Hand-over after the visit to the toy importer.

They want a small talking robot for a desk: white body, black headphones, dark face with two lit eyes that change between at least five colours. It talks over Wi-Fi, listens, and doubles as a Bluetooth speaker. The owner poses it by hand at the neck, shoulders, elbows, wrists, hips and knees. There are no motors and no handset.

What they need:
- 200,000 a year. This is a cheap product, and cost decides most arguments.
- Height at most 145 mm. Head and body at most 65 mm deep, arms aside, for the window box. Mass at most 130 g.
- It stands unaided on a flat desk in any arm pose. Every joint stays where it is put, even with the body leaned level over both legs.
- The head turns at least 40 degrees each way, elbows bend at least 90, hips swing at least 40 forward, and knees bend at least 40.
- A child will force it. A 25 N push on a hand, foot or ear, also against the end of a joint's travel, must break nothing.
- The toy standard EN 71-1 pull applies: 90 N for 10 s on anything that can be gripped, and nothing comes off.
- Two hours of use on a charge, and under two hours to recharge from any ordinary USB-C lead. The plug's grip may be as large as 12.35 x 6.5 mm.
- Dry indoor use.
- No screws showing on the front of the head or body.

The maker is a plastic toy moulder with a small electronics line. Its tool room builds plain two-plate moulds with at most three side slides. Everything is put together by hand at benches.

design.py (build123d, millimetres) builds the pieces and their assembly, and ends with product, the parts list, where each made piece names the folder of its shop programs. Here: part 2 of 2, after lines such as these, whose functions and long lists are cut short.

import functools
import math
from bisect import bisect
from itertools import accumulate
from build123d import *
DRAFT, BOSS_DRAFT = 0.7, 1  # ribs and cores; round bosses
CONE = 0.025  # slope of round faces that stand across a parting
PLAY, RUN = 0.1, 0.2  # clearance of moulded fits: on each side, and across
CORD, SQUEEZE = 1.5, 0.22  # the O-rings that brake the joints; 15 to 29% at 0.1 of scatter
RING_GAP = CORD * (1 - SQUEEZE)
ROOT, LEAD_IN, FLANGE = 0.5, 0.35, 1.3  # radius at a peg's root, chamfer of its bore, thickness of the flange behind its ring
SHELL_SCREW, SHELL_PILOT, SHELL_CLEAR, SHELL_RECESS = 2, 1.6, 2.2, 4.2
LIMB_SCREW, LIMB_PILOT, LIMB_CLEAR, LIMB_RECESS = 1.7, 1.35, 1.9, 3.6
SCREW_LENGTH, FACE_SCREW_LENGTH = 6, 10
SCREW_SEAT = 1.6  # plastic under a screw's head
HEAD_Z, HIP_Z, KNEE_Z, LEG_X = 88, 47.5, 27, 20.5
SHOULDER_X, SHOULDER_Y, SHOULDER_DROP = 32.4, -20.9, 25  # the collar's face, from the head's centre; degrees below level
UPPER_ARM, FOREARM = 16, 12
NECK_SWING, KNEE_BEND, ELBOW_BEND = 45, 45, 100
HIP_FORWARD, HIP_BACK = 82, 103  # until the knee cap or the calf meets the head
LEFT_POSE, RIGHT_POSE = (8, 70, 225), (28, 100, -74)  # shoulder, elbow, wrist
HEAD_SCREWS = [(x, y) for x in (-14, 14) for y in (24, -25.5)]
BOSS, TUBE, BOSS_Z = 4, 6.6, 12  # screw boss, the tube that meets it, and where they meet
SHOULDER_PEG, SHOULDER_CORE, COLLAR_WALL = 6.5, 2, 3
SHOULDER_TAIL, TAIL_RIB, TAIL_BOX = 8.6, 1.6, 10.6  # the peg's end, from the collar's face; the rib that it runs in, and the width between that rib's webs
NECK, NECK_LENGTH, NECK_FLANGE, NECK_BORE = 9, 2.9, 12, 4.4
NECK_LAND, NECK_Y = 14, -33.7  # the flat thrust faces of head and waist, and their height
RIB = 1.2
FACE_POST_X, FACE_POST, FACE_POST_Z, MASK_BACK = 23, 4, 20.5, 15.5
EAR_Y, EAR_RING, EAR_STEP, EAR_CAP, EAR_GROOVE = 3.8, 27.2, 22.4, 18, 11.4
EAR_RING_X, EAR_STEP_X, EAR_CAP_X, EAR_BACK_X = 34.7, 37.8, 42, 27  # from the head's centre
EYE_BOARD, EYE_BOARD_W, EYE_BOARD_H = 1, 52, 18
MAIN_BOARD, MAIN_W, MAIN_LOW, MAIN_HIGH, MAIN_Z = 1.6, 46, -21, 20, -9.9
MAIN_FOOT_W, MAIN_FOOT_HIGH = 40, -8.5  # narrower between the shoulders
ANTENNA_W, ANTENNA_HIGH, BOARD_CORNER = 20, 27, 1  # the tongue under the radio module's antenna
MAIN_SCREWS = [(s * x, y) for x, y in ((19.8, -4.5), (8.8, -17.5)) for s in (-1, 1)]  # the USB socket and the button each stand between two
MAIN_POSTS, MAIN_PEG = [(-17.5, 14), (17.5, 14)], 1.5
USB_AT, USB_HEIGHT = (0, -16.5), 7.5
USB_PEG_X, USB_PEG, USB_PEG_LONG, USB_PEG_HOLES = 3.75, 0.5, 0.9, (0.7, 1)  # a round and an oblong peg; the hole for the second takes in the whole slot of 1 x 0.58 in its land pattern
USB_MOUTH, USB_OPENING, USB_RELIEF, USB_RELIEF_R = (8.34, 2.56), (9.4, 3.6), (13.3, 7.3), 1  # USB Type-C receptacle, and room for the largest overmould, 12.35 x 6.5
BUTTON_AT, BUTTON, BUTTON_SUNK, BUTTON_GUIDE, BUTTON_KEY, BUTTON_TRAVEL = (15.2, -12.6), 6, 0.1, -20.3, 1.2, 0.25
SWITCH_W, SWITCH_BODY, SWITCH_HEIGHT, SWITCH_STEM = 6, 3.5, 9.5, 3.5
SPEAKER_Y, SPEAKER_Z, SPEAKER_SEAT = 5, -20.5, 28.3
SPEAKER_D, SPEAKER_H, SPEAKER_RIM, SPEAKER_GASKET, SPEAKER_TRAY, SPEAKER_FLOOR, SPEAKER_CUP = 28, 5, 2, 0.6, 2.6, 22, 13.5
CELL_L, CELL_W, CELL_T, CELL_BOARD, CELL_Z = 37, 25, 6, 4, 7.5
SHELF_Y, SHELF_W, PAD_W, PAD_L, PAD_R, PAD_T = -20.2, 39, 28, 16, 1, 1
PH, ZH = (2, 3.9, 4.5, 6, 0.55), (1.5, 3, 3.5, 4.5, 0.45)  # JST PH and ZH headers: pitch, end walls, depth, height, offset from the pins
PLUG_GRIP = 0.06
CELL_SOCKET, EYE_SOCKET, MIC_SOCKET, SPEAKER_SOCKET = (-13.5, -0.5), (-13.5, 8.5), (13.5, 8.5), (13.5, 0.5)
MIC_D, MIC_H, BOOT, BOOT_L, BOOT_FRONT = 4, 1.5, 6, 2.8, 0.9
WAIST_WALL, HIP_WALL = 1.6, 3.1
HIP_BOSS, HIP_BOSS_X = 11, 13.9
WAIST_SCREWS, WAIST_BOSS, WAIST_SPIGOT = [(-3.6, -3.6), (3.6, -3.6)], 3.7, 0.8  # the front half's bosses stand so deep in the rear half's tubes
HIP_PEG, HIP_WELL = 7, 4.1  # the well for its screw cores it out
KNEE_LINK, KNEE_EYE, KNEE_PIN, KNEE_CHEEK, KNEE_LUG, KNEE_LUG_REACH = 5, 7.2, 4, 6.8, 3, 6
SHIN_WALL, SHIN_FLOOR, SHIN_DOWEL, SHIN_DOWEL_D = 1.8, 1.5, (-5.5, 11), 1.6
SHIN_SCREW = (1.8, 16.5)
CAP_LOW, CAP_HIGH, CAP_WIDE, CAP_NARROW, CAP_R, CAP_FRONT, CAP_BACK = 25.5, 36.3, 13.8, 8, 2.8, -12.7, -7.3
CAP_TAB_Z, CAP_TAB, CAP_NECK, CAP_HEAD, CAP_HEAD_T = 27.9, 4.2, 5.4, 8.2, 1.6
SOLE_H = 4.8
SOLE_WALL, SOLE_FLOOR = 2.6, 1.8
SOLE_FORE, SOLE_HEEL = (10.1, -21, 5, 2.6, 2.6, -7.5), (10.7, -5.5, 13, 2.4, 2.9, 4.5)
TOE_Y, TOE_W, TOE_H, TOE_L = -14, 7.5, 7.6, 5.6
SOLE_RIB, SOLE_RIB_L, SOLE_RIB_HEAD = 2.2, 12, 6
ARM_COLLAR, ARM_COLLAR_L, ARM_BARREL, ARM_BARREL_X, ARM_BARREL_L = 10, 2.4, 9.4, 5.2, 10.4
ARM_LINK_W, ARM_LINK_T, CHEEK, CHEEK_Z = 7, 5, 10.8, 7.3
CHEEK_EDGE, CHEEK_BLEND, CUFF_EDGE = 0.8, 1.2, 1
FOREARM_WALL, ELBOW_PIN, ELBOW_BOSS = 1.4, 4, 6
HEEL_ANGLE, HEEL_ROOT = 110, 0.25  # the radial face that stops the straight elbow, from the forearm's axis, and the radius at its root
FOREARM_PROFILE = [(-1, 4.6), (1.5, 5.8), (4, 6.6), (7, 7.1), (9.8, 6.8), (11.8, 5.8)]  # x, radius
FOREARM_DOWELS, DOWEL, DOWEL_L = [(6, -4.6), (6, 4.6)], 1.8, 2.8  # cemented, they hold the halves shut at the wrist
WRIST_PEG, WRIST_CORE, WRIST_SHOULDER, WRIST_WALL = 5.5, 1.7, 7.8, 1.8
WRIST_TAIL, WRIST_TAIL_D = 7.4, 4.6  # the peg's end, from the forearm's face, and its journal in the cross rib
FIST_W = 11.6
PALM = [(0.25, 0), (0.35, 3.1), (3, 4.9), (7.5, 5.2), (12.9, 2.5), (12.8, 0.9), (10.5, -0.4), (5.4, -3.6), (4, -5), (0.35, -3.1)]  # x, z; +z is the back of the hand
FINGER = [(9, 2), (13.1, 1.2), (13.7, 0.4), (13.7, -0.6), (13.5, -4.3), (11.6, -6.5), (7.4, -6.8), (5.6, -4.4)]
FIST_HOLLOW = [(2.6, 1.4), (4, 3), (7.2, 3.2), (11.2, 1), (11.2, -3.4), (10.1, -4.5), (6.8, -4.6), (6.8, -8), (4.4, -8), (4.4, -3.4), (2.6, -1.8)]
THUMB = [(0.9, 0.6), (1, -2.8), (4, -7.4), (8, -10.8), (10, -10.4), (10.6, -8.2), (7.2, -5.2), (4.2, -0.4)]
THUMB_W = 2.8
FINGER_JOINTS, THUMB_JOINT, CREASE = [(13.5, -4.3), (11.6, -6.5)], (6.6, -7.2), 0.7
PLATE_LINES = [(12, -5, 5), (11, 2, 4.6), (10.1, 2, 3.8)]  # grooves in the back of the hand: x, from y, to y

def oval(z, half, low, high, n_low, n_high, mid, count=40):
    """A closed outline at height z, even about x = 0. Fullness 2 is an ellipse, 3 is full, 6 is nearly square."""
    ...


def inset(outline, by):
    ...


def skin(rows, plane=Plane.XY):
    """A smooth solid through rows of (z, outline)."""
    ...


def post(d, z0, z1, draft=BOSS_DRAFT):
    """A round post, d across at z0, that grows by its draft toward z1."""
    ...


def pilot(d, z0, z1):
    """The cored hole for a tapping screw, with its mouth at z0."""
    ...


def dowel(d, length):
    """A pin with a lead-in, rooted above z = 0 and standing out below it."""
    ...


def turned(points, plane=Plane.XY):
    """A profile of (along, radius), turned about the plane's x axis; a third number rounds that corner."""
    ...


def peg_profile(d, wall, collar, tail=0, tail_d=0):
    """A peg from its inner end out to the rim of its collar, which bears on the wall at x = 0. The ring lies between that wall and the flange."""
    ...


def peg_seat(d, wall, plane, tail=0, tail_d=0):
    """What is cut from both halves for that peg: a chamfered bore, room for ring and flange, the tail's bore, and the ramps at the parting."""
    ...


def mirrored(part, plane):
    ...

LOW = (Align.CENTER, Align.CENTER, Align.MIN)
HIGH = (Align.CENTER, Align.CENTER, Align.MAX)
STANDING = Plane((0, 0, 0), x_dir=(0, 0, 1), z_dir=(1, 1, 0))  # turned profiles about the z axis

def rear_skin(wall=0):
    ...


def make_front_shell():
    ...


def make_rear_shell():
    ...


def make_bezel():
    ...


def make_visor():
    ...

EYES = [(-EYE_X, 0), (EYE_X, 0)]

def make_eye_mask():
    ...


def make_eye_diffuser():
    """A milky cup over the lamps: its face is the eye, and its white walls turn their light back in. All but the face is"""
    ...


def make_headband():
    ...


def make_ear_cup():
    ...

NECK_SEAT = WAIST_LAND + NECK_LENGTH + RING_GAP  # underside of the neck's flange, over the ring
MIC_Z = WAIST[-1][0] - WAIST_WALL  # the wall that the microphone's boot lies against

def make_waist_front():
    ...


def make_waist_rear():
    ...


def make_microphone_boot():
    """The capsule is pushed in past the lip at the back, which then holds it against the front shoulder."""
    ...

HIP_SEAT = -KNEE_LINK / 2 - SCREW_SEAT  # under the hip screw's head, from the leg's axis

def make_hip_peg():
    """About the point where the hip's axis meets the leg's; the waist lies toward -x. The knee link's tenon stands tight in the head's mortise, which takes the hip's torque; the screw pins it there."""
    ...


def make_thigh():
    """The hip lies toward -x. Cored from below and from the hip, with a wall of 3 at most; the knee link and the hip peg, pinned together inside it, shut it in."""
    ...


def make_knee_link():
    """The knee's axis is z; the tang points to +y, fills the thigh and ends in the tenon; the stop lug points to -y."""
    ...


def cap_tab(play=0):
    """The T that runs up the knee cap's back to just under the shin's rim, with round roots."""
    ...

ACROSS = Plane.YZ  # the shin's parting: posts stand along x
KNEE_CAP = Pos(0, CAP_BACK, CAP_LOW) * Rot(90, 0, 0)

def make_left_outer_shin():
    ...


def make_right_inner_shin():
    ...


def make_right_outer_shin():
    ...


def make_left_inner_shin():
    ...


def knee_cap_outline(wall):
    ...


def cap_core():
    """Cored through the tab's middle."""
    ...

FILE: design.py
@functools.cache
def make_knee_cap():
    """Its back lies on z = 0, its lower edge on y = 0."""
    depth, tab_y = CAP_BACK - CAP_FRONT, CAP_TAB_Z - CAP_LOW
    with BuildPart() as hollow:
        loft([knee_cap_outline(1.4), Pos(0, 0, depth - 2) * knee_cap_outline(1.5)])
        with BuildSketch():
            Rectangle(CAP_WIDE, 2 * tab_y + CAP_TAB + 0.6)
        extrude(amount=depth, taper=-1, mode=Mode.SUBTRACT)
    with BuildPart() as cap:
        loft([knee_cap_outline(0), Pos(0, 0, depth + 1) * knee_cap_outline(0.25)])
        split(bisect_by=Plane((0, 0, depth), z_dir=(0, 0.08, 1)), keep=Keep.BOTTOM)
        fillet(cap.faces().sort_by(Axis.Z)[-1].edges(), 1)
        add(hollow.part, mode=Mode.SUBTRACT)
        add(cap_tab())
        add(cap_core(), mode=Mode.SUBTRACT)
    return cap.part


def toe(wall):
    rows = []
    for k in range(9):
        t = math.radians(k * 10.5)
        size = math.cos(t) ** 0.85 - 0.02 * math.sin(t)
        rows.append((-TOE_Y + 0.05 + wall + (TOE_L - 2 * wall) * math.sin(t), (TOE_W - wall) * size, -(TOE_H - wall) * size, (TOE_H - wall) * size, 2.4, 2.4, 0))
    return skin(rows, Plane.XZ.shift_origin((0, 0, SOLE_H - 0.3)))


def toe_pocket():
    """The toe is cored from below."""
    with BuildPart() as pocket:
        rows = ((-1, 5.6, 1.25, 4.4), (SOLE_H, 5.3, 1.35, 4.1), (SOLE_H + 3.6, 3.6, 1.45, 3.1))  # height, half width, from and to ahead of the toe's back
        loft([oval(z, half, TOE_Y - far, TOE_Y - near, 2.4, 4, TOE_Y - near - 0.8) for z, half, near, far in rows], ruled=True)
    return pocket.part


def sole_windows():
    """The steel that forms the underside of the rib's head comes up through these."""
    with BuildPart() as windows:
        with BuildSketch(Plane.XY.offset(-1)):
            with Locations(*[(s * (SOLE_RIB + SOLE_RIB_HEAD + 0.1) / 4, 0) for s in (-1, 1)]):
                Rectangle((SOLE_RIB_HEAD - SOLE_RIB) / 2 + 0.3, SOLE_RIB_L + 0.4)
        extrude(amount=1 + SOLE_H + SHIN_FLOOR + PLAY, taper=DRAFT)
    return windows.part


@functools.cache
def make_sole():
    with BuildPart() as tray:
        for outline in (SOLE_FORE, SOLE_HEEL):
            add(skin([(SOLE_FLOOR, *inset(outline, SOLE_WALL + 0.1)), (SOLE_H + 1, *inset(outline, SOLE_WALL))]))
        split(bisect_by=Plane.XZ.offset(-TOE_Y - 1.2), keep=Keep.BOTTOM)
        Box(SOLE_RIB, 60, SOLE_H - 0.5, align=LOW, mode=Mode.SUBTRACT)
    with BuildPart() as dome:
        add(toe(0))
        split(bisect_by=Plane((0, TOE_Y - RUN, SOLE_H), z_dir=(0, -1, -0.012)), keep=Keep.TOP)
        split(bisect_by=Plane.XY.offset(SOLE_H - 0.3), keep=Keep.TOP)
    with BuildPart() as sole:
        for outline in (SOLE_FORE, SOLE_HEEL):
            loft([oval(z, *inset(outline, by)) for z, by in ((0, 0), (SOLE_H - 0.6, 0.1), (SOLE_H - 0.15, 0.3), (SOLE_H, 0.7))], ruled=True)
        add(dome.part)
        add(tray.part, mode=Mode.SUBTRACT)
        add(toe_pocket(), mode=Mode.SUBTRACT)
        with Locations((0, 0, SOLE_H - 1)):  # the rib that the shin's halves trap
            Box(SOLE_RIB, SOLE_RIB_L, SHIN_FLOOR + 2, align=LOW)
        with Locations((0, 0, SOLE_H + SHIN_FLOOR + PLAY)):
            Box(SOLE_RIB_HEAD, SOLE_RIB_L, 1.4, align=LOW)
        add(sole_windows(), mode=Mode.SUBTRACT)
    return sole.part


# ---- Arms
def arm_pockets():
    """Cored from behind."""
    with BuildPart() as pockets:
        with BuildSketch(Plane.XZ.offset(-6)):
            with Locations((ARM_BARREL_X - 0.6, 0)):
                RectangleRounded(5.2, 6.6, 0.8)
        extrude(amount=7.4, taper=DRAFT)
        with BuildSketch(Plane.XZ.offset(-6)):
            with Locations((ARM_BARREL_X + 4, 0)):
                RectangleRounded(6.4, 2, 0.6)
        extrude(amount=7.3, taper=DRAFT)
    return pockets.part


def shoulder_bore():
    """Cores out the shoulder peg."""
    return post(SHOULDER_CORE, ARM_COLLAR_L, -22, DRAFT).rotate(Axis.Y, 90)


def heel_sector():
    """About the elbow's axis, from the stop face of the straight arm back to the link."""
    with BuildSketch() as sector:
        Polygon((0, 0), Vector(CHEEK, 0).rotate(Axis.Z, HEEL_ANGLE), (-CHEEK, 0), align=None)
    return sector.sketch


@functools.cache
def make_upper_arm():
    with BuildSketch() as heel:  # it lies between the cheeks, and butts on the end of the forearm's back wall
        Circle(CHEEK / 2 - PLAY)
        add(heel_sector(), mode=Mode.INTERSECT)
    with BuildPart() as barrel:
        b, h = ARM_BARREL / 2, ARM_BARREL_L / 2
        with Locations((ARM_BARREL_X, 0)):
            add(turned([(-h, 0), (-h + 0.2, b - 1.2), (-h + 0.5, b - 0.4), (-h + 1.3, b), (h - 1.3, b), (h - 0.5, b - 0.4), (h - 0.2, b - 1.2), (h, 0)], Plane((0, 0, 0), x_dir=(0, 0, 1), z_dir=(0, 1, 0))))
        add(turned([(ARM_COLLAR_L - 0.2, 0), (ARM_COLLAR_L, 8), (12, 8), (12, 0)]), mode=Mode.INTERSECT)
        with BuildSketch(Plane.XZ.offset(ARM_LINK_W / 2)):  # the inset that frames the link
            with Locations((ARM_COLLAR_L + 6, 0)):
                RectangleRounded(10, 6.8, 1.6)
        extrude(amount=3, mode=Mode.SUBTRACT)
    with BuildPart() as arm:
        add(turned([*peg_profile(SHOULDER_PEG, COLLAR_WALL, ARM_COLLAR, SHOULDER_TAIL, SHOULDER_PEG), (ARM_COLLAR_L + 0.3, ARM_COLLAR / 2 - 0.3), (ARM_COLLAR_L + 0.6, 0)]))
        add(barrel.part)
        with BuildSketch() as link:
            with Locations(((UPPER_ARM + ARM_BARREL_X) / 2, 0)):
                Rectangle(UPPER_ARM - ARM_BARREL_X, ARM_LINK_W)
            with Locations((UPPER_ARM, 0)):
                Circle(ARM_LINK_W / 2)
                add(heel.sketch)
            fillet(link.vertices().sort_by_distance((UPPER_ARM + ARM_LINK_W / 2 / math.tan(math.radians(HEEL_ANGLE)), ARM_LINK_W / 2, 0))[0], HEEL_ROOT)
        extrude(amount=ARM_LINK_T / 2, both=True)
        with Locations((UPPER_ARM, 0)):
            Cylinder((ELBOW_PIN + RUN) / 2, 10, mode=Mode.SUBTRACT)
        add([arm_pockets(), shoulder_bore()], mode=Mode.SUBTRACT)
    return arm.part


@functools.cache
def forearm_body(wall):
    """Barrel and cheeks, whole."""
    root = WRIST_PEG / 2 + ROOT
    end = FOREARM + CONE * root - (WRIST_WALL + 0.3) * wall / FOREARM_WALL
    profile = [(x, r - wall) for x, r in FOREARM_PROFILE if x < end - 1] + [(end - CONE * FOREARM_PROFILE[-1][1], FOREARM_PROFILE[-1][1] - wall * 0.45)]
    r, top = CHEEK / 2 - wall, CHEEK_Z - wall
    with BuildPart() as body:
        with BuildSketch() as barrel:
            with BuildLine():
                Spline(*profile)
                Polyline(profile[-1], (end, 0), (profile[0][0], 0), profile[0])
            make_face()
            if not wall:
                fillet(barrel.vertices().sort_by_distance((*profile[-1], 0))[0], CUFF_EDGE)
        revolve(axis=Axis.X)
        add(turned([(-top, 0), (-top, r - 0.13, CHEEK_EDGE), (0, r), (top, r - 0.13, CHEEK_EDGE), (top, 0)], Plane((0, 0, 0), x_dir=(0, 0, 1), z_dir=(1, 0, 0))))
    return body.part


def forearm_openings():
    """The notch that the upper arm swings in, whose edges stop the elbow (bent at the link, straight at its heel), and the wrist's seat."""
    w = ARM_LINK_W / 2 + 0.02
    along = Vector(-1, 0).rotate(Axis.Z, ELBOW_BEND)
    corner = along.rotate(Axis.Z, 90) * w
    with BuildPart() as notch:
        with BuildSketch():
            Polygon((0, 0), (-12, 0), (-12, -12), corner + along * 12, corner, align=None)
            add(heel_sector())
        extrude(amount=ARM_LINK_T / 2 + 0.15, both=True)
    return [notch.part, *peg_seat(WRIST_PEG, WRIST_WALL, Plane((FOREARM, 0, 0)), WRIST_TAIL, WRIST_TAIL_D)]


@functools.cache
def forearm_half():
    barrel = Vector(ARM_BARREL_X - UPPER_ARM, 0).rotate(Axis.Z, ELBOW_BEND)  # where the upper arm's barrel lies with the elbow fully bent
    with BuildPart() as room:
        add(forearm_body(FOREARM_WALL))
        with Locations(barrel):
            Cylinder(ARM_BARREL / 2 + RIB, 20, mode=Mode.SUBTRACT)
    with BuildPart() as dowels:  # their bosses, and between them the rib for the wrist peg's tail
        with Locations(*FOREARM_DOWELS):
            add(post(2 * DOWEL, 0, CHEEK_Z))
        with BuildSketch():
            with Locations((FOREARM - WRIST_TAIL, 0)):
                Rectangle(FOREARM_WALL, 2 * FOREARM_DOWELS[1][1], align=(Align.MIN, Align.CENTER))
        extrude(amount=CHEEK_Z, taper=-DRAFT)
        add(forearm_body(FOREARM_WALL / 2), mode=Mode.INTERSECT)
    with BuildPart() as half:
        add(forearm_body(0))
        split(bisect_by=Plane.XY, keep=Keep.TOP)
        cheek = half.faces().filter_by(GeomType.CONE).edges()
        fillet([edge for edge in half.faces().filter_by(GeomType.REVOLUTION).edges() if edge in cheek], CHEEK_BLEND)
        add(room.part, mode=Mode.SUBTRACT)
        with Locations(barrel):
            add(post(ARM_BARREL + 0.2, -1, 8), mode=Mode.SUBTRACT)
        add(dowels.part)
        add(forearm_openings(), mode=Mode.SUBTRACT)
    return half.part


@functools.cache
def make_left_forearm_top():
    with BuildPart() as top:
        add(forearm_half())
        add([post(ELBOW_BOSS, ARM_LINK_T / 2 + RING_GAP, CHEEK_Z - 0.7), post(ELBOW_PIN + 0.05, ARM_LINK_T / 2 + RING_GAP + 0.2, -ARM_LINK_T / 2, -DRAFT)])
        add(pilot(LIMB_PILOT, -ARM_LINK_T / 2, CHEEK_Z - 1.5), mode=Mode.SUBTRACT)
        with Locations(*FOREARM_DOWELS):
            add(dowel(DOWEL, DOWEL_L))
    return top.part


@functools.cache
def make_right_forearm_bottom():
    with BuildPart() as bottom:
        add(forearm_half())
        add(post(ELBOW_BOSS, ARM_LINK_T / 2, CHEEK_Z - 0.7))
        add([post(LIMB_RECESS - 0.1, ARM_LINK_T / 2 + SCREW_SEAT, CHEEK_Z + 1), post(LIMB_CLEAR, 0, CHEEK_Z, 0)], mode=Mode.SUBTRACT)
        with Locations(*FOREARM_DOWELS):
            add(post(DOWEL + PLAY, -1, DOWEL_L + 0.2, 0), mode=Mode.SUBTRACT)
    return bottom.part


def make_right_forearm_top():
    return mirrored(make_left_forearm_top(), Plane.XY)


def make_left_forearm_bottom():
    return mirrored(make_right_forearm_bottom(), Plane.XY)


def slab(outline, y0, y1, edge):
    """A side view of the hand, drawn out from y0 to y1 with its edges broken."""
    with BuildPart() as body:
        with BuildSketch(Plane.XZ.offset(-y1)):
            Polygon(*outline, align=None)
        extrude(amount=y1 - y0)
        if edge:
            chamfer(body.edges().group_by(Axis.Y)[0] + body.edges().group_by(Axis.Y)[-1], edge)
    return body.part


def fist_hollow():
    """The room inside the curled fingers."""
    with BuildPart() as hollow:
        with BuildSketch(Plane.XZ.offset(FIST_W / 2)):
            Polygon(*FIST_HOLLOW, align=None)
        extrude(amount=-FIST_W, taper=DRAFT)
    return hollow.part


def wrist_bore():
    """Cores out the wrist peg."""
    return post(WRIST_CORE, 0.5, -20, DRAFT).rotate(Axis.Y, 90)


@functools.cache
def make_right_fist():
    """The back of the hand is +z, the thumb +y."""
    half, pitch = FIST_W / 2, FIST_W / 4
    (x0, z0), (x1, z1) = PALM[3:5]
    with BuildPart() as fist:
        add(slab(PALM, -half, half, 0.3))
        for k in range(4):
            add(slab(FINGER, (k - 2) * pitch, (k - 1) * pitch, 0.35))
        with BuildSketch(Plane.XZ):  # creases at the fingers' joints
            with Locations(*FINGER_JOINTS):
                Circle(CREASE * 0.4)
        extrude(amount=FIST_W, both=True, mode=Mode.SUBTRACT)
        for x, y0, y1 in PLATE_LINES:
            with Locations((x, (y0 + y1) / 2, z0 + (z1 - z0) * (x - x0) / (x1 - x0) - 0.25)):
                Box(CREASE * 0.6, y1 - y0, 1, align=LOW, mode=Mode.SUBTRACT)
        add(fist_hollow(), mode=Mode.SUBTRACT)
        with BuildSketch(Plane.XZ.offset(-half)):
            Polygon(*THUMB, align=None)
        extrude(amount=-THUMB_W, taper=12)
        with Locations(Location((THUMB_JOINT[0], half + THUMB_W, THUMB_JOINT[1]), (0, 48, 0))):
            Cylinder(CREASE / 2, 8, mode=Mode.SUBTRACT)
        add(turned([*peg_profile(WRIST_PEG, WRIST_WALL, WRIST_SHOULDER, WRIST_TAIL, WRIST_TAIL_D), (1.8, WRIST_SHOULDER / 2 - 0.1), (1.9, 0)]))
        add(wrist_bore(), mode=Mode.SUBTRACT)
    return fist.part


def make_left_fist():
    return mirrored(make_right_fist(), Plane.XZ)


# ---- Boards and what is on them
def main_board_point(at):
    """The main board's own z faces the rear, so its x runs against the head's."""
    return (-at[0], at[1])


MAIN_SIDE = [(MAIN_FOOT_W / 2, MAIN_LOW), (MAIN_FOOT_W / 2, MAIN_FOOT_HIGH), (MAIN_W / 2, MAIN_FOOT_HIGH), (MAIN_W / 2, MAIN_HIGH), (ANTENNA_W / 2, MAIN_HIGH), (ANTENNA_W / 2, ANTENNA_HIGH)]
MAIN_OUTLINE = MAIN_SIDE + [(-x, y) for x, y in MAIN_SIDE[::-1]]


def make_main_board():
    with BuildPart() as board:
        with BuildSketch() as outline:
            Polygon(*MAIN_OUTLINE, align=None)
            fillet(outline.vertices(), BOARD_CORNER)
            with Locations(*MAIN_SCREWS):
                Circle(SHELL_CLEAR / 2, mode=Mode.SUBTRACT)
            with Locations(*MAIN_POSTS):
                Circle(MAIN_PEG / 2 + PLAY, mode=Mode.SUBTRACT)
            for side, d in zip((-1, 1), USB_PEG_HOLES):
                with Locations(Pos(*main_board_point(USB_AT)) * Pos(side * USB_PEG_X, 0)):
                    Circle(d / 2, mode=Mode.SUBTRACT)
        extrude(amount=MAIN_BOARD)
    return board.part


def make_eye_board():
    with BuildPart() as board:
        with BuildSketch():
            RectangleRounded(EYE_BOARD_W, EYE_BOARD_H, BOARD_CORNER)
            with Locations((-FACE_POST_X, 0), (FACE_POST_X, 0)):
                Circle(SHELL_CLEAR / 2, mode=Mode.SUBTRACT)
        extrude(amount=EYE_BOARD)
    return board.part


@functools.cache
def make_button_cap():
    """Soft, and stretched 7% over the switch's stem; its flange keeps it in the shell, and a key clocks it, so that its face lies just under the shell's."""
    r, bore, stem_z = BUTTON / 2, SWITCH_STEM / 2 - 0.12, MAIN_Z - MAIN_BOARD - SWITCH_HEIGHT
    with BuildPart() as cap:
        add(turned([(-2.4, bore), (-2.4, r + 1), (-1.3, r + 1), (-1.3, r), (6, r - 0.12), (6, 0), (0, 0), (0, bore)], STANDING))
        with Locations((r + 0.2, 0, -1.5)):
            Box(1.4, BUTTON_KEY, 2.2, align=LOW)
        add(rear_skin().moved((Pos(*BUTTON_AT, stem_z - BUTTON_SUNK) * Rot(0, 180, 0)).inverse()), mode=Mode.INTERSECT)
    return cap.part


def make_socket(series, ways):
    """A shrouded header; its pins run along y, and a slot in its +x wall keys the plug."""
    pitch, ends, depth, height, shift = series
    with BuildPart() as socket:
        with Locations((shift, 0, 0)):
            Box(depth, (ways - 1) * pitch + ends, height, align=LOW)
        with Locations((shift, 0, 1.2)):
            Box(depth - 1, (ways - 1) * pitch + ends - 1, height, align=LOW, mode=Mode.SUBTRACT)
        with Locations((shift + depth / 2, 0, 1.2)):
            Box(2, pitch, height, align=LOW, mode=Mode.SUBTRACT)
    return socket.part


def make_plug(series, ways):
    pitch, ends, depth, height, shift = series
    with BuildPart() as plug:
        with Locations((shift, 0, 1.2)):
            Box(depth - 1 + PLUG_GRIP, (ways - 1) * pitch + ends - 1 + PLUG_GRIP, height - 1.2, align=LOW)
        with Locations((shift + depth / 2 - 0.5, 0, 1.2)):
            Box(1, pitch - 0.1, height - 1.2, align=LOW)
        with Locations((shift, 0, height)):
            Box(depth, (ways - 1) * pitch + ends, 1.4, align=LOW)
    return plug.part


def make_usb_socket():
    with BuildPart() as socket:
        with BuildSketch():
            SlotOverall(USB_MOUTH[0] + 0.6, USB_MOUTH[1] + 0.6)
        extrude(amount=USB_HEIGHT)
        with BuildSketch(Plane.XY.offset(USB_HEIGHT - 6.2)):
            SlotOverall(*USB_MOUTH)
        extrude(amount=7, mode=Mode.SUBTRACT)
        with Locations((0, 0, 1)):
            Box(6.69, 0.7, 4.75, align=LOW)  # the tongue
        with BuildSketch():  # locating pegs
            with Locations((-USB_PEG_X, 0)):
                Circle(USB_PEG / 2)
            with Locations((USB_PEG_X, 0)):
                SlotOverall(USB_PEG_LONG, USB_PEG)
        extrude(amount=-0.8)
    return socket.part


def make_switch_body():
    with BuildPart() as body:
        Box(SWITCH_W, SWITCH_W, SWITCH_BODY, align=LOW)
        with GridLocations(4.5, 7.4, 2, 2):
            Box(0.7, 1.6, 0.3, align=LOW)
        with Locations((0, 0, SWITCH_BODY - 0.8 - BUTTON_TRAVEL)):
            Cylinder(SWITCH_STEM / 2 + PLAY, 3, align=LOW, mode=Mode.SUBTRACT)
    return body.part


def make_switch_stem():
    with BuildPart() as stem:
        with Locations((0, 0, SWITCH_BODY - 0.8)):
            Cylinder(SWITCH_STEM / 2, SWITCH_HEIGHT - SWITCH_BODY + 0.8, align=LOW)
        chamfer(stem.edges().group_by(Axis.Z)[-1], 0.15)
    return stem.part


def make_speaker_basket():
    a, b, g, r = SPEAKER_D / 2 - SPEAKER_RIM - 0.8, SPEAKER_FLOOR / 2, -SPEAKER_GASKET, SPEAKER_D / 2
    with BuildPart() as basket:
        add(turned([(-SPEAKER_TRAY, 0), (-SPEAKER_TRAY, b), (g, a), (g, r), (g - 0.5, r), (g - 0.5, a + 0.5), (-SPEAKER_TRAY - 0.5, b + 0.4), (-SPEAKER_TRAY - 0.5, SPEAKER_CUP / 2), (-SPEAKER_H, SPEAKER_CUP / 2), (-SPEAKER_H, 0)], STANDING))
        with PolarLocations((SPEAKER_CUP + SPEAKER_FLOOR) / 4, 6):
            Cylinder(1.1, 20, mode=Mode.SUBTRACT)
        with Locations((0, -(SPEAKER_FLOOR + SPEAKER_CUP) / 4, -SPEAKER_TRAY - 0.4)):
            Box(5, 3.6, 0.7, align=HIGH)  # terminals
    return basket.part


def make_speaker_cone():
    a, g, low = SPEAKER_D / 2 - SPEAKER_RIM, -SPEAKER_GASKET, -SPEAKER_TRAY + 0.6
    line = [(g, a - 0.02), (g, a - 0.8), (g + 0.2, a - 1.8), (g, a - 2.8), (low, 4.8), (low + 0.9, 2.4), (low + 1.2, 0)]
    return turned(line + [(z + 0.25, r) for z, r in line[::-1]], STANDING)


def make_speaker_gasket():
    with BuildPart() as gasket:
        Cylinder(SPEAKER_D / 2, SPEAKER_GASKET, align=HIGH)
        Cylinder(SPEAKER_D / 2 - SPEAKER_RIM, SPEAKER_GASKET, align=HIGH, mode=Mode.SUBTRACT)
    return gasket.part


def make_cell():
    """Lying on z = 0; the protection board and the leads are at +x."""
    with BuildPart() as cell:
        with Locations((-CELL_BOARD / 2, 0, 0)):
            Box(CELL_L - CELL_BOARD, CELL_W, CELL_T, align=LOW)
        fillet(cell.edges().filter_by(Axis.X), 1.8)
        with Locations(((CELL_L - CELL_BOARD) / 2, 0, CELL_T / 2)):
            Box(CELL_BOARD, CELL_W - 1.5, CELL_T * 0.8)
    return cell.part


def make_cell_pad():
    with BuildPart() as pad:
        with BuildSketch():
            RectangleRounded(PAD_W, PAD_L, PAD_R)
        extrude(amount=PAD_T)
    return pad.part


def make_microphone():
    with BuildPart() as capsule:
        Cylinder(MIC_D / 2, MIC_H, align=LOW)
        fillet(capsule.edges().group_by(Axis.Z)[-1], 0.25)
        with Locations((0, 0, MIC_H)):
            Cylinder(1.3, 0.2, align=LOW)  # dust cloth
        with Locations((-0.85, 0), (0.85, 0)):
            Cylinder(0.45, 0.2, align=HIGH)  # solder pads
    return capsule.part


def make_ring(bore):
    with BuildPart() as ring:
        Torus((bore + CORD) / 2, CORD / 2)
    return ring.part


def make_screw(d, length):
    with BuildPart() as screw:
        add(turned([(-length, 0), (-length, 0.1 * d), (-length + 0.8 * d, d / 2), (0, d / 2), (0, 0.95 * d), (0.48 * d, 0.95 * d), (0.83 * d, 0.65 * d), (0.83 * d, 0)], STANDING))
        with Locations((0, 0, 0.4 * d)):
            Box(d, 0.22 * d, d, align=LOW, mode=Mode.SUBTRACT)
            Box(0.22 * d, d, d, align=LOW, mode=Mode.SUBTRACT)
    return screw.part


# ---- Places
HEAD = Location(Plane.XZ.shift_origin((0, 0, HEAD_Z)))
HIPS = Location(Plane.XZ.shift_origin((0, 0, HIP_Z)))
FLIP, ON_X = Rot(0, 180, 0), Rot(0, 90, 0)
MAIN = HEAD * Pos(0, 0, MAIN_Z) * FLIP
LEFT_LEG, RIGHT_LEG = Pos(LEG_X, 0, 0), Pos(-LEG_X, 0, 0)


def arm_places(side, pose):
    """Upper arm, forearm and fist."""
    shoulder, elbow, wrist = pose
    upper = Pos(side * SHOULDER_X, 0, HEAD_Z + SHOULDER_Y) * Rot(0, 90 - side * (90 - SHOULDER_DROP), 0) * Rot(shoulder, 0, 0)
    fore = upper * Pos(UPPER_ARM, 0, 0) * Rot(0, 0, -elbow)
    return upper, fore, fore * Pos(FOREARM, 0, 0) * Rot(wrist, 0, 0)


LEFT_UPPER, LEFT_FORE, LEFT_FIST = arm_places(1, LEFT_POSE)
RIGHT_UPPER, RIGHT_FORE, RIGHT_FIST = arm_places(-1, RIGHT_POSE)


def point(place, x=0, y=0, z=0):
    return [round(v, 3) for v in (place * Pos(x, y, z)).position]


def way(place, x=0, y=0, z=0):
    return [round(v, 5) for v in (place * Pos(x, y, z)).position - place.position]


if __name__ == "__main__":
    shell_screw, limb_screw, face_screw = make_screw(SHELL_SCREW, SCREW_LENGTH), make_screw(LIMB_SCREW, SCREW_LENGTH), make_screw(SHELL_SCREW, FACE_SCREW_LENGTH)
    diffuser = make_eye_diffuser()
    elbow_seat = ARM_LINK_T / 2 + SCREW_SEAT
    front_sockets = {name: HEAD * Pos(*at, MAIN_Z) for name, at in dict(cell=CELL_SOCKET, eyes=EYE_SOCKET, mic=MIC_SOCKET, speaker=SPEAKER_SOCKET).items()}
    eye_socket = HEAD * Pos(0, 0, MASK_BACK - EYE_BOARD) * FLIP

    switch = MAIN * Pos(*main_board_point(BUTTON_AT), MAIN_BOARD)
    speaker = HEAD * Pos(0, SPEAKER_Y, SPEAKER_Z) * FLIP
    lying = HEAD * Pos(0, SHELF_Y + 0.2, CELL_Z) * Rot(-90, 0, 0)

    assembly = Compound(children=[
        HIPS * make_waist_front(),  # Waist front-1
        HIPS * FLIP * make_waist_rear(),  # Waist rear-1
        HIPS * Pos(0, 0, MIC_Z - BOOT_L) * make_microphone_boot(),  # Microphone boot-1
        HIPS * Pos(0, 0, MIC_Z - BOOT_FRONT - MIC_H) * make_microphone(),  # Microphone-1
        *[HIPS * Pos(x, y, -WAIST_SPIGOT - SCREW_SEAT) * FLIP * limb_screw for x, y in WAIST_SCREWS],  # Waist screw
        HEAD * make_front_shell(),  # Front shell-1
        HEAD * make_rear_shell(),  # Rear shell-1
        *[HEAD * Pos(x, y, BOSS_Z - SCREW_SEAT) * FLIP * shell_screw for x, y in HEAD_SCREWS],  # Shell screw
        HEAD * make_bezel(),  # Bezel-1
        HEAD * make_visor(),  # Visor-1
        HEAD * make_eye_mask(),  # Eye mask-1
        *[HEAD * Pos(x, y, MASK_BACK) * diffuser for x, y in EYES],  # Eye diffuser
        HEAD * Pos(0, 0, MASK_BACK - EYE_BOARD) * make_eye_board(),  # Eye board-1
        *[HEAD * Pos(s * FACE_POST_X, 0, MASK_BACK - EYE_BOARD) * FLIP * face_screw for s in (-1, 1)],  # Face screw
        HEAD * make_headband(),  # Headband-1
        *[HEAD * Pos(s * EAR_BACK_X, EAR_Y, 0) * Rot(0, s * 90, 0) * make_ear_cup() for s in (1, -1)],  # Ear cup
        MAIN * make_main_board(),  # Main board-1
        *[HEAD * Pos(x, y, MAIN_Z) * shell_screw for x, y in MAIN_SCREWS],  # Board screw
        MAIN * Pos(*main_board_point(USB_AT), MAIN_BOARD) * make_usb_socket(),  # USB-C socket-1
        switch * make_switch_body(),  # Switch body-1
        switch * make_switch_stem(),  # Switch stem-1
        switch * Pos(0, 0, SWITCH_HEIGHT) * make_button_cap(),  # Button cap-1
        front_sockets["cell"] * make_socket(PH, 3),  # Cell socket-1
        front_sockets["cell"] * make_plug(PH, 3),  # Cell plug-1
        front_sockets["speaker"] * make_socket(ZH, 2),  # Two-way socket-1
        front_sockets["speaker"] * make_plug(ZH, 2),  # Two-way plug-1
        front_sockets["mic"] * make_socket(ZH, 3),  # Three-way socket-1
        front_sockets["mic"] * make_plug(ZH, 3),  # Three-way plug-1
        *[place * make_socket(ZH, 4) for place in (front_sockets["eyes"], eye_socket)],  # Four-way socket
        *[place * make_plug(ZH, 4) for place in (front_sockets["eyes"], eye_socket)],  # Four-way plug
        speaker * make_speaker_basket(),  # Speaker basket-1
        speaker * make_speaker_cone(),  # Speaker cone-1
        speaker * make_speaker_gasket(),  # Speaker gasket-1
        lying * Pos(0, -2, 0) * make_cell_pad(),  # Cell pad-1
        lying * Pos(0, 0, PAD_T) * make_cell(),  # Cell-1
        *[place * make_upper_arm() for place in (LEFT_UPPER, RIGHT_UPPER)],  # Upper arm
        LEFT_FORE * make_left_forearm_top(),  # Left forearm top-1
        LEFT_FORE * make_left_forearm_bottom(),  # Left forearm bottom-1
        RIGHT_FORE * make_right_forearm_top(),  # Right forearm top-1
        RIGHT_FORE * make_right_forearm_bottom(),  # Right forearm bottom-1
        *[place * limb_screw for place in (LEFT_FORE * Pos(0, 0, -elbow_seat) * FLIP, RIGHT_FORE * Pos(0, 0, elbow_seat))],  # Elbow screw
        LEFT_FIST * make_left_fist(),  # Left fist-1
        RIGHT_FIST * make_right_fist(),  # Right fist-1
        *[place * Pos(0, 0, HIP_Z) * make_hip_peg() for place in (LEFT_LEG, RIGHT_LEG * Rot(0, 0, 180))],  # Hip peg
        *[place * make_thigh() for place in (LEFT_LEG, RIGHT_LEG * Rot(0, 0, 180))],  # Thigh
        *[leg * Location(ACROSS) * Pos(0, KNEE_Z) * make_knee_link() for leg in (LEFT_LEG, RIGHT_LEG)],  # Knee link
        LEFT_LEG * make_left_outer_shin(),  # Left outer shin-1
        LEFT_LEG * make_left_inner_shin(),  # Left inner shin-1
        RIGHT_LEG * make_right_outer_shin(),  # Right outer shin-1
        RIGHT_LEG * make_right_inner_shin(),  # Right inner shin-1
        *[Pos(s * (LEG_X - SCREW_SEAT), *SHIN_SCREW) * Rot(0, -s * 90, 0) * shell_screw for s in (1, -1)],  # Shin screw
        *[leg * KNEE_CAP * make_knee_cap() for leg in (LEFT_LEG, RIGHT_LEG)],  # Knee cap
        *[leg * make_sole() for leg in (LEFT_LEG, RIGHT_LEG)],  # Sole
        Pos(0, 0, HIP_Z + NECK_SEAT - RING_GAP / 2) * make_ring(NECK),  # Neck ring-1
        *[place * Pos(-COLLAR_WALL - RING_GAP / 2, 0) * ON_X * make_ring(SHOULDER_PEG) for place in (LEFT_UPPER, RIGHT_UPPER)],  # Shoulder ring
        *[place * Pos(0, 0, s * (ARM_LINK_T + RING_GAP) / 2) * make_ring(ELBOW_PIN) for place, s in ((LEFT_FORE, 1), (RIGHT_FORE, -1))],  # Elbow ring
        *[place * Pos(-WRIST_WALL - RING_GAP / 2, 0) * ON_X * make_ring(WRIST_PEG) for place in (LEFT_FIST, RIGHT_FIST)],  # Wrist ring
        *[Pos(s * (HIP_BOSS_X - HIP_WALL - RING_GAP / 2), 0, HIP_Z) * ON_X * make_ring(HIP_PEG) for s in (1, -1)],  # Hip ring
        *[Pos(s * (LEG_X + out * (KNEE_LINK + RING_GAP) / 2), 0, KNEE_Z) * ON_X * make_ring(KNEE_PIN) for out in (1, -1) for s in (1, -1)],  # Knee ring
        *[Pos(s * (LEG_X + HIP_SEAT), 0, HIP_Z) * Rot(0, -s * 90, 0) * shell_screw for s in (1, -1)],  # Hip screw
    ])

    def made(name, finish, material="ABS"):
        return name, {"folder": name.lower().replace(" ", "_"), "material": material, "finish": finish}

    def bought(name, what, material, finish, grams, **more):
        return name, {"bought": what, "material": material, "finish": finish, "grams": grams, **more}

    def copies(name, count):
        return [f"{name}-{k + 1}" for k in range(count)]

    def put(what, start, travel):
        return {"put": what, "from": start, "travel": travel}

    def lead(d, colour, *marks):
        """A wire inside the head, through (x, y, z, heading)."""
        return {"d": d, "finish": f"{colour} plastic", "through": [["head", point(HEAD, x, y, z), way(HEAD, *Vector(heading).normalized())] for x, y, z, heading in marks]}

    def plugged(at, series, along):
        return (at[0] + series[4], at[1] + along, MAIN_Z + series[3] + 1.4, (0, 0, -1))

    def limb_joints(k, side, upper, fore, fist, pose, leg_x):
        name = side.title()
        return [
            {"name": f"{side} shoulder", "type": "hinge", "on": "head", "moves": f"{side} upper arm", "at": point(upper, -COLLAR_WALL / 2), "axis": way(upper, 1), "holds_by": [f"Shoulder ring-{k}", "Front shell-1"],
             "after": {f"{side} elbow": ELBOW_BEND / 2 - pose[1]}},  # a full turn, once the elbow is half open
            {"name": f"{side} elbow", "type": "hinge", "on": f"{side} upper arm", "moves": f"{side} forearm", "at": point(fore), "axis": way(fore, z=-1), "range": [-pose[1], ELBOW_BEND - pose[1]], "holds_by": [f"Elbow ring-{k}", f"Upper arm-{k}"]},
            {"name": f"{side} wrist", "type": "hinge", "on": f"{side} forearm", "moves": f"{side} fist", "at": point(fist, -WRIST_WALL / 2), "axis": way(fist, 1), "holds_by": [f"Wrist ring-{k}", f"{name} forearm top-1"]},
            {"name": f"{side} hip", "type": "hinge", "on": "waist", "moves": f"{side} thigh", "at": [math.copysign(HIP_BOSS_X - HIP_WALL / 2, leg_x), 0, HIP_Z], "axis": [1, 0, 0], "range": [-HIP_FORWARD, HIP_BACK], "holds_by": [f"Hip ring-{k}", "Waist front-1"], "lifted": True},
            {"name": f"{side} knee", "type": "hinge", "on": f"{side} thigh", "moves": f"{side} shin", "at": [leg_x, 0, KNEE_Z], "axis": [1, 0, 0], "range": [0, KNEE_BEND], "holds_by": [f"Knee ring-{k}", f"Knee link-{k}"], "lifted": True},
        ]

    def arm_steps(k, side, upper, fore, under):
        name, below = side.title(), way(fore, z=under)
        return [{"group": f"{side} shoulder", "steps": [{"put": [f"Upper arm-{k}"]}, put([f"Shoulder ring-{k}"], way(upper, -1), 8)]},
                {"group": f"{side} hand", "steps": [{"put": [f"{name} fist-1"]}, put([f"Wrist ring-{k}"], way(fore, -1), 8)]},
                {"group": f"{side} arm", "steps": [{"put": [f"{name} forearm top-1"]}, *[put([part], below, 20) for part in (f"Elbow ring-{k}", f"@{side} shoulder", f"@{side} hand", f"{name} forearm bottom-1", f"Elbow screw-{k}")]]}]

    def leg_steps(k, side, out):
        name, inward = side.title(), [-out, 0, 0]
        return [{"group": f"{side} upper leg", "steps": [{"put": [f"Thigh-{k}"]}, put([f"Hip peg-{k}"], inward, 12), put([f"Knee link-{k}"], [0, 0, -1], 24), put([f"Hip screw-{k}"], inward, 20), put([f"Hip ring-{k}"], inward, 8)]},
                {"group": f"{side} leg", "steps": [{"put": [f"{name} outer shin-1"]}, *[put([part], inward, 30) for part in (f"Knee ring-{k}", f"@{side} upper leg", f"Knee ring-{k + 2}", f"Knee cap-{k}", f"Sole-{k}", f"{name} inner shin-1", f"Shin screw-{k}")]]}]

    SIDES, AHEAD, BEHIND = ((1, "left"), (2, "right")), [0, -1, 0], [0, 1, 0]
    SOCKETS, PLUGS = ([f"Cell {end}-1", f"Two-way {end}-1", f"Three-way {end}-1", *copies(f"Four-way {end}", 2)] for end in ("socket", "plug"))
    SPEAKER_PARTS = ["Speaker basket-1", "Speaker cone-1", "Speaker gasket-1"]
    HAND, PULL = 25, 90  # newtons: a hand's full force against a stop, and the pull that must take no piece off
    WHITE, BLACK = "white plastic", "black plastic"
    SWITCH, SPEAKER = "tactile switch 6 x 6 x 9.5, surface mount, 2.6 N", "small loudspeaker 28 x 5, 8 ohm, 1 W"
    product = {
        "name": "NG-F09 headphone robot, a poseable talking desk toy",
        "yearly": 200000,
        "pieces": dict([
            *[made(name, WHITE) for name in ("Front shell", "Rear shell", "Thigh", "Left forearm top", "Left forearm bottom", "Right forearm top", "Right forearm bottom", "Left outer shin", "Left inner shin", "Right outer shin", "Right inner shin")],
            *[made(name, BLACK) for name in ("Waist front", "Waist rear", "Bezel", "Eye mask", "Headband", "Ear cup", "Left fist", "Right fist", "Knee cap", "Sole")],
            *[made(name, BLACK, "acetal (POM)") for name in ("Upper arm", "Hip peg")],
            made("Knee link", WHITE, "acetal (POM)"),
            made("Visor", "smoked clear", "PC"),
            made("Button cap", "black rubber", "TPE"),
            made("Eye diffuser", "#50e2fa plastic", "PC"),  # a milky white grade, given the colour that it glows in
            made("Microphone boot", "black rubber", "silicone"),
            made("Cell pad", "dark grey foam", "foam"),
            made("Main board", "green", "FR4"),
            made("Eye board", "white", "FR4"),
            *[(name, {"bought": "TAPPING 2x6"}) for name in ("Shell screw", "Board screw", "Hip screw", "Shin screw")],
            *[(name, {"bought": "TAPPING 1.7x6"}) for name in ("Waist screw", "Elbow screw")],
            ("Face screw", {"bought": f"TAPPING {SHELL_SCREW}x{FACE_SCREW_LENGTH}"}),
            # The rings are friction springs, run dry, and seal nothing. They slip at about 45 (neck), 28 (shoulder), 16 (elbow), 20 (wrist), 80 (hip) and 75 mN m (knee).
            ("Neck ring", {"bought": f"ORING {NECK}x{CORD}", "material": "silicone, 50 Shore A"}),
            *[(f"{joint} ring", {"bought": f"ORING {bore}x{CORD}", "material": "silicone, 40 Shore A"}) for joint, bore in dict(Shoulder=SHOULDER_PEG, Elbow=ELBOW_PIN, Wrist=WRIST_PEG).items()],
            *[(f"{joint} ring", {"bought": f"ORING {bore}x{CORD}", "material": "rubber NBR, 70 Shore A"}) for joint, bore in dict(Hip=HIP_PEG, Knee=KNEE_PIN).items()],
            bought("Cell", "rechargeable lithium-polymer pouch cell 602535, 3.7 V, 0.5 Ah, with protection board and thermistor", "cell in aluminium foil", "aluminium", 10.5),
            bought("Microphone", "omnidirectional electret microphone, 4 mm, 2 V 0.5 mA", "aluminium", "aluminium", 0.05),
            bought("Speaker basket", SPEAKER, "zinc steel", "zinc steel", 5.2),
            bought("Speaker cone", SPEAKER, "polyester film", "black", 0.16, flexible=True),
            bought("Speaker gasket", SPEAKER, "grey board", "grey", 0.08),
            bought("Switch body", SWITCH, "PA6", BLACK, 0.25),
            bought("Switch stem", SWITCH, "acetal (POM)", BLACK, 0.09),
            bought("USB-C socket", "USB-C receptacle, vertical, 16 contacts, 7.5 high, 5 V 3 A", "stainless steel", "stainless steel", 0.6),
            bought("Cell socket", "JST PH header B3B-PH-K, 2 A", "PA6", WHITE, 0.15),
            bought("Cell plug", "JST PH plug PHR-3, 2 A", "PA6", WHITE, 0.1),
            bought("Two-way socket", "JST ZH header B2B-ZR-3.4, 1 A", "PA6", WHITE, 0.08),
            bought("Two-way plug", "JST ZH plug ZHR-2, 1 A", "PA6", WHITE, 0.05),
            bought("Three-way socket", "JST ZH header B3B-ZR-3.4, 1 A", "PA6", WHITE, 0.11),
            bought("Three-way plug", "JST ZH plug ZHR-3, 1 A", "PA6", WHITE, 0.07),
            bought("Four-way socket", "JST ZH header B4B-ZR-3.4, 1 A", "PA6", WHITE, 0.14),
            bought("Four-way plug", "JST ZH plug ZHR-4, 1 A", "PA6", WHITE, 0.1),
        ]),
        "bodies": {
            "waist": ["Waist front-1", "Waist rear-1", "Microphone boot-1", "Microphone-1", *copies("Waist screw", 2), "Neck ring-1"],
            "head": ["Front shell-1", "Rear shell-1", *copies("Shell screw", 4), "Bezel-1", "Visor-1", "Eye mask-1", *copies("Eye diffuser", 2), "Eye board-1", *copies("Face screw", 2), "Headband-1", *copies("Ear cup", 2),
                     "Main board-1", *copies("Board screw", len(MAIN_SCREWS)), "USB-C socket-1", "Switch body-1", *SOCKETS, *PLUGS, *SPEAKER_PARTS, "Cell pad-1", "Cell-1"],
            "button": ["Switch stem-1", "Button cap-1"],
            **{body: members for k, side in SIDES for body, members in {
                f"{side} upper arm": [f"Upper arm-{k}", f"Shoulder ring-{k}"],
                f"{side} forearm": [f"{side.title()} forearm top-1", f"{side.title()} forearm bottom-1", f"Elbow screw-{k}", f"Elbow ring-{k}"],
                f"{side} fist": [f"{side.title()} fist-1", f"Wrist ring-{k}"],
                f"{side} thigh": [f"Thigh-{k}", f"Hip peg-{k}", f"Hip screw-{k}", f"Hip ring-{k}", f"Knee link-{k}"],
                f"{side} shin": [f"{side.title()} outer shin-1", f"{side.title()} inner shin-1", f"Shin screw-{k}", f"Knee ring-{k}", f"Knee ring-{k + 2}", f"Knee cap-{k}", f"Sole-{k}"],
            }.items()},
        },
        "joins": [
            *[join for k, side in SIDES for join in (
                [f"Knee link-{k}", f"Hip peg-{k}", "press"],
                [f"{side.title()} forearm top-1", f"{side.title()} forearm bottom-1", "glue"],  # solvent cement on the dowels and their bosses' faces
                *[[f"Knee cap-{k}", f"{side.title()} {half} shin-1", "glue"] for half in ("outer", "inner")],  # and on the knee cap's back and tab
            )],
            ["Speaker gasket-1", "Rear shell-1", "glue"], ["Cell pad-1", "Front shell-1", "glue"], ["Cell-1", "Cell pad-1", "glue"],  # the pad is double-sided foam tape
            ["Microphone-1", "Microphone boot-1", "press"], ["Microphone boot-1", "Waist front-1", "press"], ["Button cap-1", "Switch stem-1", "press"],
            *[[part, "Main board-1", "solder"] for part in ("USB-C socket-1", "Switch body-1", *SOCKETS[:-1])], [SOCKETS[-1], "Eye board-1", "solder"],
            *[[plug, socket, "press"] for plug, socket in zip(PLUGS, SOCKETS)],  # plugged, with a friction lock
        ],
        "joints": [
            {"name": "neck", "type": "hinge", "on": "waist", "moves": "head", "at": point(HEAD, 0, NECK_Y + NECK_LENGTH / 2), "axis": [0, 0, 1], "range": [-NECK_SWING, NECK_SWING], "holds_by": ["Neck ring-1", "Front shell-1"]},
            {"name": "button", "type": "slide", "on": "head", "moves": "button", "at": point(switch, z=SWITCH_BODY), "axis": way(switch, z=-1), "range": [0, BUTTON_TRAVEL]},
            *limb_joints(1, "left", LEFT_UPPER, LEFT_FORE, LEFT_FIST, LEFT_POSE, LEG_X),
            *limb_joints(2, "right", RIGHT_UPPER, RIGHT_FORE, RIGHT_FIST, RIGHT_POSE, -LEG_X),
        ],
        "stops": [
            *[{"joint": "neck", "at": at, "between": ["Waist rear-1", "Front shell-1"]} for at in (-NECK_SWING, NECK_SWING)],
            *[stop for (k, side), pose in zip(SIDES, (LEFT_POSE, RIGHT_POSE)) for stop in (
                *[{"joint": f"{side} elbow", "at": at - pose[1], "between": [f"Upper arm-{k}", f"{side.title()} forearm top-1"]} for at in (0, ELBOW_BEND)],
                {"joint": f"{side} hip", "at": -HIP_FORWARD, "between": [f"Knee cap-{k}", "Front shell-1"]},
                {"joint": f"{side} hip", "at": HIP_BACK, "between": [f"{side.title()} inner shin-1", "Rear shell-1"]},
                *[{"joint": f"{side} knee", "at": at, "between": [f"Knee link-{k}", f"{side.title()} outer shin-1"]} for at in (0, KNEE_BEND)],
            )],
        ],
        # Rails: VBUS 5 V from the USB-C socket, 0.44 A to the charger and the rest to VSYS; VBAT 3.7 V, the cell; VSYS, 0.25 A mean and 0.9 A peak to amplifier, eyes and regulators, from VBUS while it is there and else from the cell;
        # 3.3 V, 0.38 A peak to the radio module; 2.8 V, 1 mA to the microphone's stage alone. Switched off, both regulators are off and the cell gives 0.014 mA.
        # The leads to the front shell and the waist are long enough to plug with the shells side by side. A dab of hot melt relieves those soldered to microphone and speaker; it is not drawn
        # Cell: BT1, plus, minus and thermistor. Speaker: class-D amplifier, J3. Microphone: preamplifier and ADC input, J4, through the neck. Eyes: three module outputs and low-side transistors, J5, four wires. Button, on the board: on, off and, held for 10 s, reset. Each lead has a plug that fits no other socket.
        "cables": [
            *[lead(1, colour, (CELL_L / 2, SHELF_Y + 4, CELL_Z + dy, (1, 0, 0)), (23, -11.5, CELL_Z + dy, (0, 1, 0)), (18, -7, CELL_Z + dy, (-1, 0, 0)), (-17, -8, CELL_Z + dy, (-1, 0, 0)),
                   (-23, -2 + dy / 2, CELL_Z + dy, (0, 1, -0.2)), (-17.5, 0.5 + dy, 5, (1, 0, -0.6)), plugged(CELL_SOCKET, PH, dy))
              for colour, dy in (("red", -2), ("black", 0), ("yellow", 2))],
            *[lead(0.8, colour, (-ZH[4], dy, MASK_BACK - EYE_BOARD - ZH[3] - 1.4, (0, 0, -1)), (5, dy, 4, (1, 0, 0)), (16 - dy, 7, 6, (0, 1, 0.1)), (8, 16 - dy, 8, (-1, 0, 0)), (-7, 15.5 + dy, 8 + dy, (-1, -0.2, -0.1)),
                   (-13, 10 + dy, 2, (0, -0.5, -1)), plugged(EYE_SOCKET, ZH, dy))
              for colour, dy in zip(("white", "red", "green", "blue"), (-2.25, -0.75, 0.75, 2.25))],
            *[lead(0.8, colour, (dy, SPEAKER_Y - 9, SPEAKER_Z + 3.7, (0.6, 0, 0.6)), (10, -1.5 + dy, -15.8, (1, 0.2, 0)), (20, 0.5 + dy, -15.3, (1, 0, 0.2)), (MAIN_W / 2 + 2, 0.5 + dy, -9, (0, 0, 1)), (19, 0.5 + dy, 0, (-1, 0, 0)), plugged(SPEAKER_SOCKET, ZH, dy))
              for colour, dy in (("red", -0.75), ("black", 0.75))],
            *[{"d": 0.6, "finish": f"{colour} plastic", "through": [
                ["waist", point(HIPS, dx, 0, MIC_Z - BOOT_FRONT - MIC_H - 0.2), way(HIPS, z=-1)], ["waist", point(HIPS, dx, 4, 0), [0, 0, 1]], ["waist", point(HIPS, dx, 13, 0), [0, 0, 1]],
                *lead(0.6, colour, (dx, -23.5, -4.5, (0, 0.4, -1)), (dx + 3, -17, -7.7, (0.2, 1, 0)), (dx + 5, -6, -6, (0, 1, 0.4)), (dx - 5, 8, -3, (0, 1, 0.1)), (3, 17 - dx, -1, (1, 0, 0.1)), (12.5, 13.5 + dx, 2, (0.4, -1, 0)), plugged(MIC_SOCKET, ZH, 2 * dx))["through"]]}
              for colour, dx in (("red", -0.75), ("black", 0.75))],
        ],
        # The rings are stretched over their flanges and wetted with an assembly lubricant that dries, so that they slide up the ramps; a nest holds the limbs while a half closes over them.
        # Plugs go in with their leads on: the three from the front half just before the shells close
        "order": [
            *arm_steps(1, "left", LEFT_UPPER, LEFT_FORE, -1), *arm_steps(2, "right", RIGHT_UPPER, RIGHT_FORE, 1), *leg_steps(1, "left", 1), *leg_steps(2, "right", -1),
            {"group": "microphone", "steps": [{"put": ["Microphone boot-1"]}, put(["Microphone-1"], BEHIND, 6)]},
            {"group": "lower body", "steps": [{"put": ["Waist front-1"]}, put(["@microphone"], BEHIND, 12), put(["@left leg"], BEHIND, 40), put(["@right leg"], BEHIND, 40), put(["Waist rear-1"], BEHIND, 30), put(copies("Waist screw", 2), BEHIND, 20), put(["Neck ring-1"], [0, 0, 1], 6)]},
            {"group": "eye board", "steps": [{"put": ["Eye board-1"]}, put(SOCKETS[-1:], BEHIND, 8), put(PLUGS[-1:], BEHIND, 8)]},
            {"group": "mask", "steps": [{"put": ["Eye mask-1"]}, put(copies("Eye diffuser", 2), BEHIND, 12)]},
            {"group": "face", "steps": [{"put": ["Bezel-1"]}, put(["Visor-1"], BEHIND, 12)]},
            {"group": "main board", "steps": [{"put": ["Main board-1"]}, put(["USB-C socket-1"], BEHIND, 10), put(["Switch body-1", "Switch stem-1"], BEHIND, 10), put(["Button cap-1"], BEHIND, 8), put(SOCKETS[:-1], AHEAD, 8)]},
            {"group": "back", "steps": [{"put": ["Rear shell-1"]}, put(SPEAKER_PARTS, AHEAD, 35), put(["@main board"], AHEAD, 35), put(copies("Board screw", len(MAIN_SCREWS)), AHEAD, 25), put(PLUGS[:-1], AHEAD, 20)]},
            {"put": ["Front shell-1"]}, put(["@face"], AHEAD, 15), put(["@mask"], BEHIND, 35), put(["@eye board"], BEHIND, 35), put(copies("Face screw", 2), BEHIND, 35),
            {"put": ["Cell pad-1"], "path": [[0, 0, 3], [0, 30, 0]]}, {"put": ["Cell-1"], "path": [[0, 0, 2], [0, 35, 0]]},
            put(copies("Ear cup", 2), BEHIND, 25), put(["Headband-1"], BEHIND, 25), put(["@lower body"], BEHIND, 50), put(["@left arm"], BEHIND, 60), put(["@right arm"], BEHIND, 60),
            put(["@back"], BEHIND, 50), put(copies("Shell screw", 4), BEHIND, 50),
        ],
        "show": [
            {"move": {"button": BUTTON_TRAVEL}, "seconds": 0.3},
            {"move": {"button": 0}, "light": True, "seconds": 0.3},
            {"move": {"neck": 35, "left shoulder": -70, "left wrist": -90, "right shoulder": -40, "right elbow": -60}, "seconds": 1.2},
            {"move": {"neck": -35, "left shoulder": 0, "left elbow": -55, "right shoulder": 35, "right elbow": -10, "right wrist": 120}, "seconds": 1.4},
            {"move": {"neck": 0, "left elbow": 20, "left wrist": 0, "right hip": -40, "right knee": 40}, "seconds": 1},
            {"move": {"right hip": 0, "right knee": 0, "right shoulder": 0, "right wrist": 0}, "seconds": 0.7},
            {"move": {"left hip": -40, "left knee": 40, "left shoulder": -30, "right elbow": -50}, "seconds": 0.8},
            {"move": {"left hip": 0, "left knee": 0, "left shoulder": 0, "left elbow": 0, "right elbow": 0}, "seconds": 0.8},
        ],
        "spec": {"size": [None, 55, 130], "grams": 115, "volts": 3.7, "watts": 0.9, "run_hours": 2, "loads": [
            *[{"joint": joint, "newtons": HAND} for joint in ("neck", "left elbow", "left hip", "left knee")],
            {"on": "Left fist-1", "newtons": HAND, "way": way(LEFT_FORE, z=1)},
            *[{"on": copy, "newtons": PULL, "way": pull} for copy, pull in (("Headband-1", [0, 0, 1]), ("Ear cup-1", [1, 0, 0]), ("Left fist-1", way(LEFT_FORE, 1)), ("Knee cap-1", AHEAD), ("Sole-1", [0, 0, -1]))],
        ]},
    }
